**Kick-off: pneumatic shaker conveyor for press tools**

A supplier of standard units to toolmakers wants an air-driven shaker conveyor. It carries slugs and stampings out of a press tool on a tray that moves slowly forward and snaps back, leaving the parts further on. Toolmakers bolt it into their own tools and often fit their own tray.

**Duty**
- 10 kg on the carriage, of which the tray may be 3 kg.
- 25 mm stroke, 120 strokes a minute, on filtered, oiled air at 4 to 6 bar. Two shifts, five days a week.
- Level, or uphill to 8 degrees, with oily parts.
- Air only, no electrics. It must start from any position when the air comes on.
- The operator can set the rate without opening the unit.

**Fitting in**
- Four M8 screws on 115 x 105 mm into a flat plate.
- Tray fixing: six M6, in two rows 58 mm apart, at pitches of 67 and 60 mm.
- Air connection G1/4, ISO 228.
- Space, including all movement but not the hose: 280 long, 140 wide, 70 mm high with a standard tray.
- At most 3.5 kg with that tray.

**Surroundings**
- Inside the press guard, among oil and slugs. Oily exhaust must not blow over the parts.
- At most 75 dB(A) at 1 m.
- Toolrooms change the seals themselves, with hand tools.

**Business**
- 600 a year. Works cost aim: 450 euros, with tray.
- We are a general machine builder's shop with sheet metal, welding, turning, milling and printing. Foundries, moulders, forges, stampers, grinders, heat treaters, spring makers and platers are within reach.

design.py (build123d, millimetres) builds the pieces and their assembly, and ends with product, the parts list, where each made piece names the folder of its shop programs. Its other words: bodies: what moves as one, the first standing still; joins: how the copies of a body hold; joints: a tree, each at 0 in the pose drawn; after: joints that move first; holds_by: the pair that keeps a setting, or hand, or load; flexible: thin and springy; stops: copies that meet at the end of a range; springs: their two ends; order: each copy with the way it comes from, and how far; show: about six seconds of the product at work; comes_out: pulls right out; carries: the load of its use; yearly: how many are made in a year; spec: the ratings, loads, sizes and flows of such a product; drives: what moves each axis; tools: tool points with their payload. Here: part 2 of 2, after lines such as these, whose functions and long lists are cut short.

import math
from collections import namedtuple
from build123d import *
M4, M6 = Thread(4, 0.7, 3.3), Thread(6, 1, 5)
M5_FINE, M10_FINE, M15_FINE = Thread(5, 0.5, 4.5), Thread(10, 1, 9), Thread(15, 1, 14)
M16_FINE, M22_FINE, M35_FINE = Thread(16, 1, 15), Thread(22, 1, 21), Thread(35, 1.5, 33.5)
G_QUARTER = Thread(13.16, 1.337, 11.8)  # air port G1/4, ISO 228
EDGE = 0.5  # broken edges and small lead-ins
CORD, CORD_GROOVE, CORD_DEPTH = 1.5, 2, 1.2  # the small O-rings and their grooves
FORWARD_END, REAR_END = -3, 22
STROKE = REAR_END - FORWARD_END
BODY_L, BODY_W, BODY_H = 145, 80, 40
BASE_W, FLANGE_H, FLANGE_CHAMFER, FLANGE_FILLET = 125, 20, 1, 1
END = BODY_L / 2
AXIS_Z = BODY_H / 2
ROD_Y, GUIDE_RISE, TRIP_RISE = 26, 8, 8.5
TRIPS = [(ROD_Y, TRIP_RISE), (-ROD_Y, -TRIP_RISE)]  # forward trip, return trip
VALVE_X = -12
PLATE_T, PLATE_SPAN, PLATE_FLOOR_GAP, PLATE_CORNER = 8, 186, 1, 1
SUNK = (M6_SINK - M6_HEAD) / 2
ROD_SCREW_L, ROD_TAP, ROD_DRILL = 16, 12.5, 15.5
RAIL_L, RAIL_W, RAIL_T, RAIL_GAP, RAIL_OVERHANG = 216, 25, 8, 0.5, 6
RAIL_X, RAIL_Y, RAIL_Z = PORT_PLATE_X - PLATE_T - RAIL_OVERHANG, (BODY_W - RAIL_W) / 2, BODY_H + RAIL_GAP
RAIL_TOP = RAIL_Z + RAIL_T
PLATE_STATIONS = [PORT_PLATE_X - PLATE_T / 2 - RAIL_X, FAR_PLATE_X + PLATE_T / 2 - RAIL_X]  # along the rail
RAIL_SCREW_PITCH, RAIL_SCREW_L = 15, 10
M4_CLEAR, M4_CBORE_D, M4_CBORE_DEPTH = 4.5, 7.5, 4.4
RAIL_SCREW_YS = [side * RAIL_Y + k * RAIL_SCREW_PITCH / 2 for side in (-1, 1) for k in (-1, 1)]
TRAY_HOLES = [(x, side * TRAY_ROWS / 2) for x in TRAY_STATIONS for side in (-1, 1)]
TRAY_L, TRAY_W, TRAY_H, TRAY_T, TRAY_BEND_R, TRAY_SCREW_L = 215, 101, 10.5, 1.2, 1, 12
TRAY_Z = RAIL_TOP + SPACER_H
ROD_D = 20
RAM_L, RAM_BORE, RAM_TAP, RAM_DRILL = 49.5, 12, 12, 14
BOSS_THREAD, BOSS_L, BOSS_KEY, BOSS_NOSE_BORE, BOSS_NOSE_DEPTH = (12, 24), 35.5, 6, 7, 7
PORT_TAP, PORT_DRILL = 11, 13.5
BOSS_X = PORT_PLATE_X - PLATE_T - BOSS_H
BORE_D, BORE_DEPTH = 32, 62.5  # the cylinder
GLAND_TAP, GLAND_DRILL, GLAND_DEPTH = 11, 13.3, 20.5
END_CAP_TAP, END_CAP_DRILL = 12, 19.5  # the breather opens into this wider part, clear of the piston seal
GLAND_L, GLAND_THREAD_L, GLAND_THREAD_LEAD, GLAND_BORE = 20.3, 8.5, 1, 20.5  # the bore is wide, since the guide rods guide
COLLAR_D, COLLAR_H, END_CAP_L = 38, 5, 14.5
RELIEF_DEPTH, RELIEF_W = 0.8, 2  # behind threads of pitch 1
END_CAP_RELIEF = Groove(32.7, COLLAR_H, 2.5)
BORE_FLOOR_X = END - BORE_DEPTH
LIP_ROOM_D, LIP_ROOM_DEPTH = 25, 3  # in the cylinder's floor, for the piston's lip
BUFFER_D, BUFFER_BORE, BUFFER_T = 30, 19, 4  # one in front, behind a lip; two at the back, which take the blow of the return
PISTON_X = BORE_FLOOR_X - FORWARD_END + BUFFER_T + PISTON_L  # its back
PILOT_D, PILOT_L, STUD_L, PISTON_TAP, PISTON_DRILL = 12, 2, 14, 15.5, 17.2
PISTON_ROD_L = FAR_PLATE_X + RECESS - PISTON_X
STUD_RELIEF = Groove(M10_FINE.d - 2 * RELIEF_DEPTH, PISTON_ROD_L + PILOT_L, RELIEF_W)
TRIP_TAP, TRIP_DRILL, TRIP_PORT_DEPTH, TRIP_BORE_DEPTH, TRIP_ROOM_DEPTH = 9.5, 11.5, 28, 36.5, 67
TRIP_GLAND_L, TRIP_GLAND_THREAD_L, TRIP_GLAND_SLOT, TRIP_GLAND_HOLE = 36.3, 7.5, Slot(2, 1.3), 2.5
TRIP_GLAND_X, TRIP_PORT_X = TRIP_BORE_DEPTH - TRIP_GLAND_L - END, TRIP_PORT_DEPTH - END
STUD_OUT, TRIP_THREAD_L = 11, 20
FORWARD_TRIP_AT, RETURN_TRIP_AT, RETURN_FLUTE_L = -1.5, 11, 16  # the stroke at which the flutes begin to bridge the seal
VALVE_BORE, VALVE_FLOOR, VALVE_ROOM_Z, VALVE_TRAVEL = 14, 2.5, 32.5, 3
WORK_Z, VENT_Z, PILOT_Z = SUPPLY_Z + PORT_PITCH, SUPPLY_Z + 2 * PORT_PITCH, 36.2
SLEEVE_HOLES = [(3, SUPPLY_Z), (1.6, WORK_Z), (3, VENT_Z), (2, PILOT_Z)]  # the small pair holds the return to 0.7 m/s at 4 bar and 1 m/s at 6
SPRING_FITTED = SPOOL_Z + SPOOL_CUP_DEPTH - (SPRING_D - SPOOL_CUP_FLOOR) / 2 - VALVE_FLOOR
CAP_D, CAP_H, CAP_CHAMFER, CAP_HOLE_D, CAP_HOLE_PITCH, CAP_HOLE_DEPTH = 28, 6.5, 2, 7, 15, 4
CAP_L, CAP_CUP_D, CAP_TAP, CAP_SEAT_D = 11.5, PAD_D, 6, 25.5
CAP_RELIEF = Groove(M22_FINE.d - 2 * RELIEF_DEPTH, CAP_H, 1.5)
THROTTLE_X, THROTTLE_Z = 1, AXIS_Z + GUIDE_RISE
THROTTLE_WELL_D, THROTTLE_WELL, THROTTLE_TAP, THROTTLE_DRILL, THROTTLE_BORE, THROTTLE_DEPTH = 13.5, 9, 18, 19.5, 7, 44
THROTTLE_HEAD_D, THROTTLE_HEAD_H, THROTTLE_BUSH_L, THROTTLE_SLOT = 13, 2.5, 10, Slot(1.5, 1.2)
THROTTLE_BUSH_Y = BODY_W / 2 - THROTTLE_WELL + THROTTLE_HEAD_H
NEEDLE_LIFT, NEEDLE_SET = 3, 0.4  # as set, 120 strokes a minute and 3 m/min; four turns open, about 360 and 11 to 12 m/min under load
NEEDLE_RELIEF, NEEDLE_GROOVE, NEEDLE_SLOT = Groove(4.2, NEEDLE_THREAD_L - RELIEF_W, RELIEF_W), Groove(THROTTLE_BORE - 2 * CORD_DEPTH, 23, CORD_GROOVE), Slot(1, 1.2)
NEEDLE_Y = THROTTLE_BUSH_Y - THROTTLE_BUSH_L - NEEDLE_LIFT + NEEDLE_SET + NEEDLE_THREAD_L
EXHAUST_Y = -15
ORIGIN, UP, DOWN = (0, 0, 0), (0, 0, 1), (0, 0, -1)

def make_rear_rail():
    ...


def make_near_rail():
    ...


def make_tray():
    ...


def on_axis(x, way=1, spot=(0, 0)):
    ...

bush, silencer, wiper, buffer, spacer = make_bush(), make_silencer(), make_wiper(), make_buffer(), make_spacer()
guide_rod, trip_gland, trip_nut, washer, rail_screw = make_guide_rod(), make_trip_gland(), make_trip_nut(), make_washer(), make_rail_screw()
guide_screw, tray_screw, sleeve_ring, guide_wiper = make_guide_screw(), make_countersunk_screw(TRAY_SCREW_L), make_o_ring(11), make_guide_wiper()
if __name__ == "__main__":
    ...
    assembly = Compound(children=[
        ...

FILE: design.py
        on_axis(PISTON_X + BUFFER_T) * buffer,  # Buffer-3
        Location((RAIL_X, -RAIL_Y, RAIL_Z)) * make_near_rail(),  # Near rail-1
        Location((RAIL_X, RAIL_Y, RAIL_Z)) * make_rear_rail(),  # Rear rail-1
        *[Location((RAIL_X + x, y, RAIL_TOP - M4_CBORE_DEPTH)) * rail_screw for x in PLATE_STATIONS for y in RAIL_SCREW_YS],  # Rail screw
        *[Location((RAIL_X + x, y, RAIL_TOP)) * spacer for x, y in TRAY_HOLES],  # Spacer
        Location((RAIL_X, 0, TRAY_Z)) * make_tray(),  # Tray-1
        *[Location((RAIL_X + x, y, TRAY_Z + TRAY_T - SUNK)) * tray_screw for x, y in TRAY_HOLES],  # Tray screw
    ])


def copies(name, *numbers):
    return [f"{name}-{n}" for n in numbers]


def made(folder, material, finish, *threads, **more):
    return {"folder": folder, "material": material, "finish": finish, **({"threads": list(threads)} if threads else {}), **more}


def thread(kind, male, start, end):
    """A thread between two points, or between two heights on the piece's own axis."""
    start, end = (p if isinstance(p, tuple) else (0, 0, p) for p in (start, end))
    return {"male": male, "d": kind.d, "pitch": kind.pitch, "from": start, "to": end}


def o_ring(size):
    return {"bought": f"ORING {size}", "material": "rubber NBR", "finish": "black rubber"}


def put(names, way, travel):
    return {"put": [names] if isinstance(names, str) else names, "from": way, "travel": travel}


ALU, BRASS, STAINLESS = "aluminium 6061-T6", "brass C360", "stainless steel 303"
FROM_PORT, FROM_FAR, FROM_NEAR, FROM_REAR = (-1, 0, 0), (1, 0, 0), (0, -1, 0), (0, 1, 0)
SIX, EIGHT = range(1, 7), range(1, 9)
RAM_AREA, PISTON_AREA = math.pi * ROD_D**2 / 4, math.pi * BORE_D**2 / 4
TURN = 360 / M5_FINE.pitch  # degrees of the needle for each mm
NEEDLE_OPEN = (NEEDLE_LIFT - NEEDLE_SET) * TURN
PORT_AT, CYLINDER_AT = (BOSS_X + 2, 0, AXIS_Z), (BORE_FLOOR_X - LIP_ROOM_DEPTH - 3, 0, WORK_Z)
PILOT_AT, PILOT_OUT_AT, EXHAUST_AT = (VALVE_X + 8.5, 0, VALVE_ROOM_Z + 1), (TRIP_PORT_X, -ROD_Y, 2.5), (THROTTLE_X, EXHAUST_Y, 2.5)
TRAY_MIDDLE = (RAIL_X + RAIL_L / 2, 0, TRAY_Z + TRAY_T)
CUT_OFF = 18  # about where the pilot room has emptied and the spool rises
BETWEEN_TRIPS = (FORWARD_TRIP_AT + RETURN_TRIP_AT) / 2
BUFFER_BLOW = 2100  # N on the rear buffers, which give 1.4 mm, at 6 bar with the heaviest tray of 3 kg
CYCLE = [{"move": {"stroke": FORWARD_END}, "seconds": 0.8, "steady": True}, {"move": {"valve": -VALVE_TRAVEL}, "seconds": 0.05},
         {"move": {"stroke": CUT_OFF}, "seconds": 0.1, "steady": True}, {"move": {"stroke": REAR_END, "valve": 0}, "seconds": 0.05, "steady": True}]

# Supply: one hose of filtered, oiled air at 4 to 6 bar, 20 l/min at most at the set rate, to the boss.
# The user's shut-off valve, which vents the hose, is the stop. There are no electrics, so there are no cables.
product = {
    "name": "Pneumatic shaker conveyor",
    "yearly": 600,
    "pieces": {
        "Body": made("body", ALU, "#aaa69c aluminium",
                     *[thread(M35_FINE, False, (side * END, 0, AXIS_Z), (side * (END - tap), 0, AXIS_Z)) for side, tap in ((-1, GLAND_TAP), (1, END_CAP_TAP))],
                     *[thread(M15_FINE, False, (-END, y, AXIS_Z + rise), (TRIP_TAP - END, y, AXIS_Z + rise)) for y, rise in TRIPS],
                     thread(M22_FINE, False, (VALVE_X, 0, BODY_H - CORD_DEPTH), (VALVE_X, 0, BODY_H - CAP_TAP)),
                     thread(M10_FINE, False, *[(THROTTLE_X, BODY_W / 2 - depth, THROTTLE_Z) for depth in (THROTTLE_WELL, THROTTLE_TAP)])),
        "Port plate": made("port_plate", ALU, "black anodised", *[thread(M6, False, (-PLATE_T, *spot), (0, *spot)) for spot in TRIPS]),
        "Far plate": made("far_plate", ALU, "black anodised"),
        "Near rail": made("near_rail", "mild steel S235", "blackened steel"),
        "Rear rail": made("rear_rail", "mild steel S235", "blackened steel"),
        "Tray": made("tray", "steel DC01", "#ff5f08 paint"),
        "Spacer": made("spacer", ALU, "aluminium"),
        "Guide rod": made("guide_rod", "hardened shaft steel", "blackened steel"),
        "Ram": made("ram", STAINLESS, "chrome", thread(M16_FINE, False, 0, RAM_TAP)),
        "Port boss": made("port_boss", BRASS, "nickel", thread(M16_FINE, True, *BOSS_THREAD), thread(G_QUARTER, False, 0, PORT_TAP)),
        "Ram gland": made("ram_gland", ALU, "black anodised", thread(M35_FINE, True, 0, GLAND_THREAD_L)),
        "End cap": made("end_cap", ALU, "black anodised", thread(M35_FINE, True, COLLAR_H + END_CAP_RELIEF.width, END_CAP_L)),
        "Piston rod": made("piston_rod", STAINLESS, "chrome", thread(M10_FINE, True, STUD_RELIEF.z + RELIEF_W, PISTON_ROD_L + STUD_L)),
        "Piston": made("piston", ALU, "aluminium", thread(M10_FINE, False, PILOT_L + EDGE, PISTON_TAP)),
        "Buffer": made("buffer", "rubber NBR", "black rubber"),  # 90 Shore A, as are bumper and pad
        "Spool bumper": made("spool_bumper", "rubber NBR", "black rubber"),
        "Spool pad": made("spool_pad", "rubber NBR", "black rubber"),
        "Forward trip rod": made("forward_trip_rod", STAINLESS, "chrome", thread(M6, True, 0, TRIP_THREAD_L)),
        "Return trip rod": made("return_trip_rod", STAINLESS, "chrome", thread(M6, True, 0, TRIP_THREAD_L)),
        "Trip gland": made("trip_gland", ALU, "black anodised", thread(M15_FINE, True, 0, TRIP_GLAND_THREAD_L)),
        "Valve sleeve": made("valve_sleeve", BRASS, "brass"),
        "Spool": made("spool", "stainless steel 420", "stainless steel"),
        "Valve spring": made("valve_spring", "stainless steel 304", "stainless steel"),
        "Valve cap": made("valve_cap", ALU, "aluminium", thread(M22_FINE, True, CAP_H + CAP_RELIEF.width, CAP_L)),
        "Throttle bush": made("throttle_bush", BRASS, "brass", thread(M10_FINE, True, THROTTLE_HEAD_H + RELIEF_W, THROTTLE_BUSH_L), thread(M5_FINE, False, 0, THROTTLE_BUSH_L)),
        "Throttle seat": made("throttle_seat", BRASS, "brass"),
        "Needle": made("needle", BRASS, "brass", thread(M5_FINE, True, 0, NEEDLE_RELIEF.z)),
        "Guide bush": {"bought": "flanged bush ISO 2795 10x13x16, oil-filled", "material": "sintered bronze", "finish": "bronze", "grams": 7},
        "Silencer": {"bought": "silencer disc 10x3, porous sintered bronze, 80 micron", "material": "sintered bronze", "finish": "#2a1f18", "grams": 1.3},
        "Ram seal": {"bought": "pneumatic rod lip seal 20x26x4", "material": "rubber NBR", "finish": "black rubber", "grams": 0.8},
        "Piston seal": {"bought": "pneumatic piston lip seal 32x24x3.25", "material": "rubber NBR", "finish": "black rubber", "grams": 1.1},
        "Wiper": {"bought": "rod wiper 20x26x3.6, polyurethane", "material": "TPU", "finish": "black rubber", "grams": 0.9},
        "Guide wiper": {"bought": "rod wiper 10x16x3, press-in", "material": "rubber NBR", "finish": "black rubber", "grams": 0.4},
        "Guide ring": {"bought": "piston guide tape 4x1.5, cut to length", "material": "PTFE", "finish": "brown plastic", "grams": 1.5, "flexible": True},
        "Gland O-ring": o_ring("29x1.5"),
        "Trip wiper": {"bought": "pneumatic rod wiper with sealing lip 6x10x3, polyurethane", "material": "TPU", "finish": "black rubber", "grams": 0.15},
        "Trip seal": {"bought": "slipper ring of a double-acting rod seal 6x10.9x2.2, filled PTFE", "material": "PTFE", "finish": "brown plastic", "grams": 0.1},
        "Trip O-ring": o_ring("7.65x1.78"),  # presses the slipper ring onto its rod
        "Trip gland O-ring": o_ring("10.5x1.5"),
        "Sleeve O-ring": o_ring("11x1.5"),
        "Cap O-ring": o_ring("22x1.5"),
        "Needle O-ring": o_ring("4.5x1.5"),
        "Boss O-ring": o_ring("9.5x1.5"),
        "Lock nut": {"bought": "ISO4035 M5x0.5"},
        "Trip nut": {"bought": "ISO7040 M6", "finish": "zinc steel"},
        "Washer": {"bought": "ISO7089 M6", "finish": "zinc steel"},
        "Guide screw": {"bought": f"ISO7380 M6x{ROD_SCREW_L}", "finish": "blackened steel"},
        "Rod screw": {"bought": f"ISO10642 M6x{ROD_SCREW_L}", "finish": "blackened steel"},
        "Rail screw": {"bought": f"ISO4762 M4x{RAIL_SCREW_L}", "finish": "blackened steel"},
        "Tray screw": {"bought": f"ISO10642 M6x{TRAY_SCREW_L}", "finish": "blackened steel"},
    },
    "bodies": {
        "frame": ["Body-1"],
        "carriage": ["Port plate-1", "Far plate-1", "Near rail-1", "Rear rail-1", "Tray-1", "Ram-1", "Port boss-1", "Boss O-ring-1", "Forward trip rod-1",
                     "Return trip rod-1", "Piston rod-1", "Piston-1", "Piston seal-1", "Guide ring-1", *copies("Buffer", 1, 2, 3), *copies("Guide rod", 1, 2), "Rod screw-1",
                     *copies("Washer", 1, 2), *copies("Trip nut", 1, 2), *copies("Guide screw", 1, 2, 3, 4), *copies("Rail screw", *EIGHT), *copies("Spacer", *SIX), *copies("Tray screw", *SIX)],
        "spool": ["Spool-1"],
        "needle": ["Needle-1", "Needle O-ring-1"],
        "lock nut": ["Lock nut-1"],
    },
    "joins": [
        *[[name, "Body-1", "press"] for name in [*copies("Guide bush", 1, 2, 3, 4), *copies("Guide wiper", 1, 2, 3, 4), *copies("Silencer", 1, 2), "Throttle seat-1"]],
        # Low-strength thread locker on the glands, caps and throttle bush, so that their slots undo them when the seals are changed
        *[[name, "Body-1", "glue"] for name in ["Ram gland-1", "End cap-1", "Valve cap-1", "Throttle bush-1", *copies("Trip gland", 1, 2)]],
        # Medium thread locker, which hand tools undo, on every other fixed thread that has no lock nut
        *[[f"Guide screw-{n}", rod, "glue"] for n, rod in enumerate(copies("Guide rod", 1, 2, 1, 2), 1)],
        ["Rod screw-1", "Piston rod-1", "glue"],
        *[[f"Rail screw-{n}", "Port plate-1" if n <= 4 else "Far plate-1", "glue"] for n in EIGHT],
        *[[f"Tray screw-{n}", "Near rail-1" if n % 2 else "Rear rail-1", "glue"] for n in SIX],
        ["Port boss-1", "Ram-1", "glue"],
        ["Piston-1", "Piston rod-1", "glue"],
        # The buffers are stretched on: the front one over the piston's lip into its groove
        ["Buffer-1", "Piston-1", "press"],
        *[[name, "Piston rod-1", "press"] for name in copies("Buffer", 2, 3)],
        ["Spool bumper-1", "Valve sleeve-1", "press"],
        ["Spool pad-1", "Valve cap-1", "press"],
    ],
    "joints": [
        {"name": "stroke", "type": "slide", "on": "frame", "moves": "carriage", "at": [0, 0, AXIS_Z], "axis": [1, 0, 0], "range": [FORWARD_END, REAR_END]},
        {"name": "valve", "type": "slide", "on": "frame", "moves": "spool", "at": [VALVE_X, 0, WORK_Z], "axis": [0, 0, 1], "range": [-VALVE_TRAVEL, 0], "holds_by": "load"},
        {"name": "throttle", "type": "screw", "on": "frame", "moves": "needle", "at": [THROTTLE_X, THROTTLE_BUSH_Y, THROTTLE_Z], "axis": [0, 1, 0], "pitch": M5_FINE.pitch,
         "range": [-NEEDLE_SET * TURN, NEEDLE_OPEN], "after": {"lock": NEEDLE_SET * TURN}, "holds_by": ["Lock nut-1", "Throttle bush-1"]},
        {"name": "lock", "type": "screw", "on": "needle", "moves": "lock nut", "at": [THROTTLE_X, THROTTLE_BUSH_Y, THROTTLE_Z], "axis": [0, 1, 0], "pitch": M5_FINE.pitch,
         "range": [0, (NEEDLE_Y - THROTTLE_BUSH_Y) * TURN], "comes_out": True, "holds_by": ["Lock nut-1", "Throttle bush-1"]},
    ],
    "stops": [
        {"joint": "stroke", "at": FORWARD_END, "between": ["Buffer-1", "Body-1"]},
        {"joint": "stroke", "at": REAR_END, "between": ["Buffer-3", "End cap-1"]},
        {"joint": "valve", "at": 0, "between": ["Spool-1", "Spool pad-1"]},
        {"joint": "valve", "at": -VALVE_TRAVEL, "between": ["Spool-1", "Spool bumper-1"]},
        {"joint": "throttle", "at": -NEEDLE_SET * TURN, "between": ["Needle-1", "Throttle seat-1"]},
        {"joint": "throttle", "at": NEEDLE_OPEN, "between": ["Needle-1", "Throttle bush-1"]},
    ],
    "springs": [{"copy": "Valve spring-1", "from": ["frame", [VALVE_X, 0, VALVE_FLOOR]], "to": ["spool", [VALVE_X, 0, VALVE_FLOOR + SPRING_FITTED]]}],
    # Rated: the ram's forward push at 4 bar. Peak: the piston less the ram, at 6 bar. Seal friction, about 45 N, is not taken off
    "drives": [{"joint": "stroke", "by": ["Body-1", "Piston-1"], "rated": round(0.4 * RAM_AREA), "peak": round(0.6 * (PISTON_AREA - RAM_AREA)), "speed": 700, "brake": False}],
    "tools": [{"on": "Tray-1", "at": TRAY_MIDDLE, "payload_kg": 10}],
    "carries": [{"on": ["Tray-1"], "newtons": 100}],
    "order": [
        {"put": ["Body-1"]},
        put(copies("Guide bush", 1, 2), FROM_PORT, 20), put(copies("Guide bush", 3, 4), FROM_FAR, 20),
        put(copies("Guide wiper", 1, 2), FROM_PORT, 10), put(copies("Guide wiper", 3, 4), FROM_FAR, 10),
        put("Silencer-1", FROM_NEAR, 10), put("Silencer-2", DOWN, 10), put("Throttle seat-1", FROM_REAR, 55),
        {"group": "throttle", "steps": [{"put": ["Needle-1"]}, put("Needle O-ring-1", FROM_NEAR, 25), put("Throttle bush-1", FROM_REAR, 20)]},
        put("@throttle", FROM_REAR, 50), put("Lock nut-1", FROM_REAR, 10),
        # The valve is built on the bench, with the spring held upright by the bumper, and goes in as one
        {"group": "valve", "steps": [
            {"put": ["Valve sleeve-1"]}, *[put(name, DOWN, 35) for name in copies("Sleeve O-ring", 4, 3, 2, 1)], put("Spool-1", UP, 40),
            {"group": "spring", "steps": [{"put": ["Spool bumper-1"]}, put("Valve spring-1", UP, 10)]}, put("@spring", DOWN, 20)]},
        put("@valve", UP, 40), put("Cap O-ring-1", UP, 10),
        {"group": "cap", "steps": [{"put": ["Valve cap-1"]}, put("Spool pad-1", DOWN, 10)]}, put("@cap", UP, 10),
        *[step for n in (1, 2) for step in (
            {"group": f"trip valve {n}", "steps": [
                {"put": [f"Trip gland-{n}"]}, put(f"Trip wiper-{n}", FROM_PORT, 10), *[put(name, FROM_FAR, 20) for name in copies("Trip gland O-ring", n, n + 2)],
                put(f"Trip O-ring-{n}", FROM_FAR, 10), put(f"Trip seal-{n}", FROM_FAR, 10)]},
            put(f"@trip valve {n}", FROM_PORT, 45))],
        {"group": "gland", "steps": [{"put": ["Ram gland-1"]}, put("Ram seal-1", FROM_FAR, 10), put("Wiper-1", FROM_PORT, 10), put("Gland O-ring-1", FROM_FAR, 10)]},
        put("@gland", FROM_PORT, 25),
        {"group": "piston", "steps": [{"put": ["Piston rod-1"]}, put("Piston-1", FROM_PORT, 15), put("Guide ring-1", FROM_FAR, 70), put("Piston seal-1", FROM_PORT, 15),
                                      put("Buffer-1", FROM_PORT, 10), put("Buffer-2", FROM_FAR, 65), put("Buffer-3", FROM_FAR, 65)]},
        put("@piston", FROM_FAR, 65),
        {"group": "end cap", "steps": [{"put": ["End cap-1"]}, put("Wiper-2", FROM_FAR, 10)]},
        put("@end cap", FROM_FAR, 35),
        put(copies("Guide rod", 1, 2), FROM_FAR, 195),
        {"group": "port end", "steps": [
            {"put": ["Port plate-1"]}, put(["Forward trip rod-1", "Return trip rod-1"], FROM_FAR, 25),
            put(copies("Washer", 1, 2), FROM_PORT, 15), put(copies("Trip nut", 1, 2), FROM_PORT, 15),
            {"group": "boss", "steps": [{"put": ["Port boss-1"]}, put("Boss O-ring-1", FROM_FAR, 10)]},
            put("@boss", FROM_PORT, 35), put("Ram-1", FROM_FAR, 30)]},
        # The rear rod's screw in each plate is tightened last, with that plate run up to the body, so that the rod takes the pitch of the bushes
        put("@port end", FROM_PORT, 60), put(copies("Guide screw", 1, 2), FROM_PORT, 20),
        put("Far plate-1", FROM_FAR, 10), put(["Rod screw-1", *copies("Guide screw", 3, 4)], FROM_FAR, 20),
        put(["Near rail-1", "Rear rail-1"], UP, 15), put(copies("Rail screw", *EIGHT), UP, 20),
        put(copies("Spacer", *SIX), UP, 10), put("Tray-1", UP, 15), put(copies("Tray screw", *SIX), UP, 25),
    ],
    "show": CYCLE * 6,
    "spec": {
        "size": [None, BASE_W, TRAY_Z + TRAY_H],
        "grams": 2800 + 300,
        "mates": [["Port boss-1", "G1/4"]],
        "loads": [{"on": "Tray-1", "newtons": 100, "way": DOWN, "at": TRAY_MIDDLE}, {"joint": "stroke", "newtons": BUFFER_BLOW},
                  {"in": "Body-1", "bar": 6}, {"in": "Ram-1", "bar": 6}],
        "flows": [
            {"of": "air", "bar": 6, "in": PORT_AT, "out": CYLINDER_AT, "open": {"valve": -VALVE_TRAVEL}, "shut": {"valve": 0}, "bore": SLEEVE_HOLES[1][0]},
            {"of": "air", "bar": 6, "in": CYLINDER_AT, "out": EXHAUST_AT, "open": {"valve": 0, "throttle": NEEDLE_OPEN}, "shut": {"valve": -VALVE_TRAVEL, "throttle": NEEDLE_OPEN}},
            {"of": "air", "bar": 6, "in": PORT_AT, "out": PILOT_AT, "open": {"stroke": FORWARD_END}, "shut": {"stroke": BETWEEN_TRIPS}},
            {"of": "air", "bar": 6, "in": PILOT_AT, "out": PILOT_OUT_AT, "open": {"stroke": REAR_END}, "shut": {"stroke": BETWEEN_TRIPS}},
        ],
        "work": [{"drive": "stroke", "by": "fluid", "out": "stroke", "travel": STROKE, "newtons": 40, "rated": round(0.4 * RAM_AREA)}],
    },
}
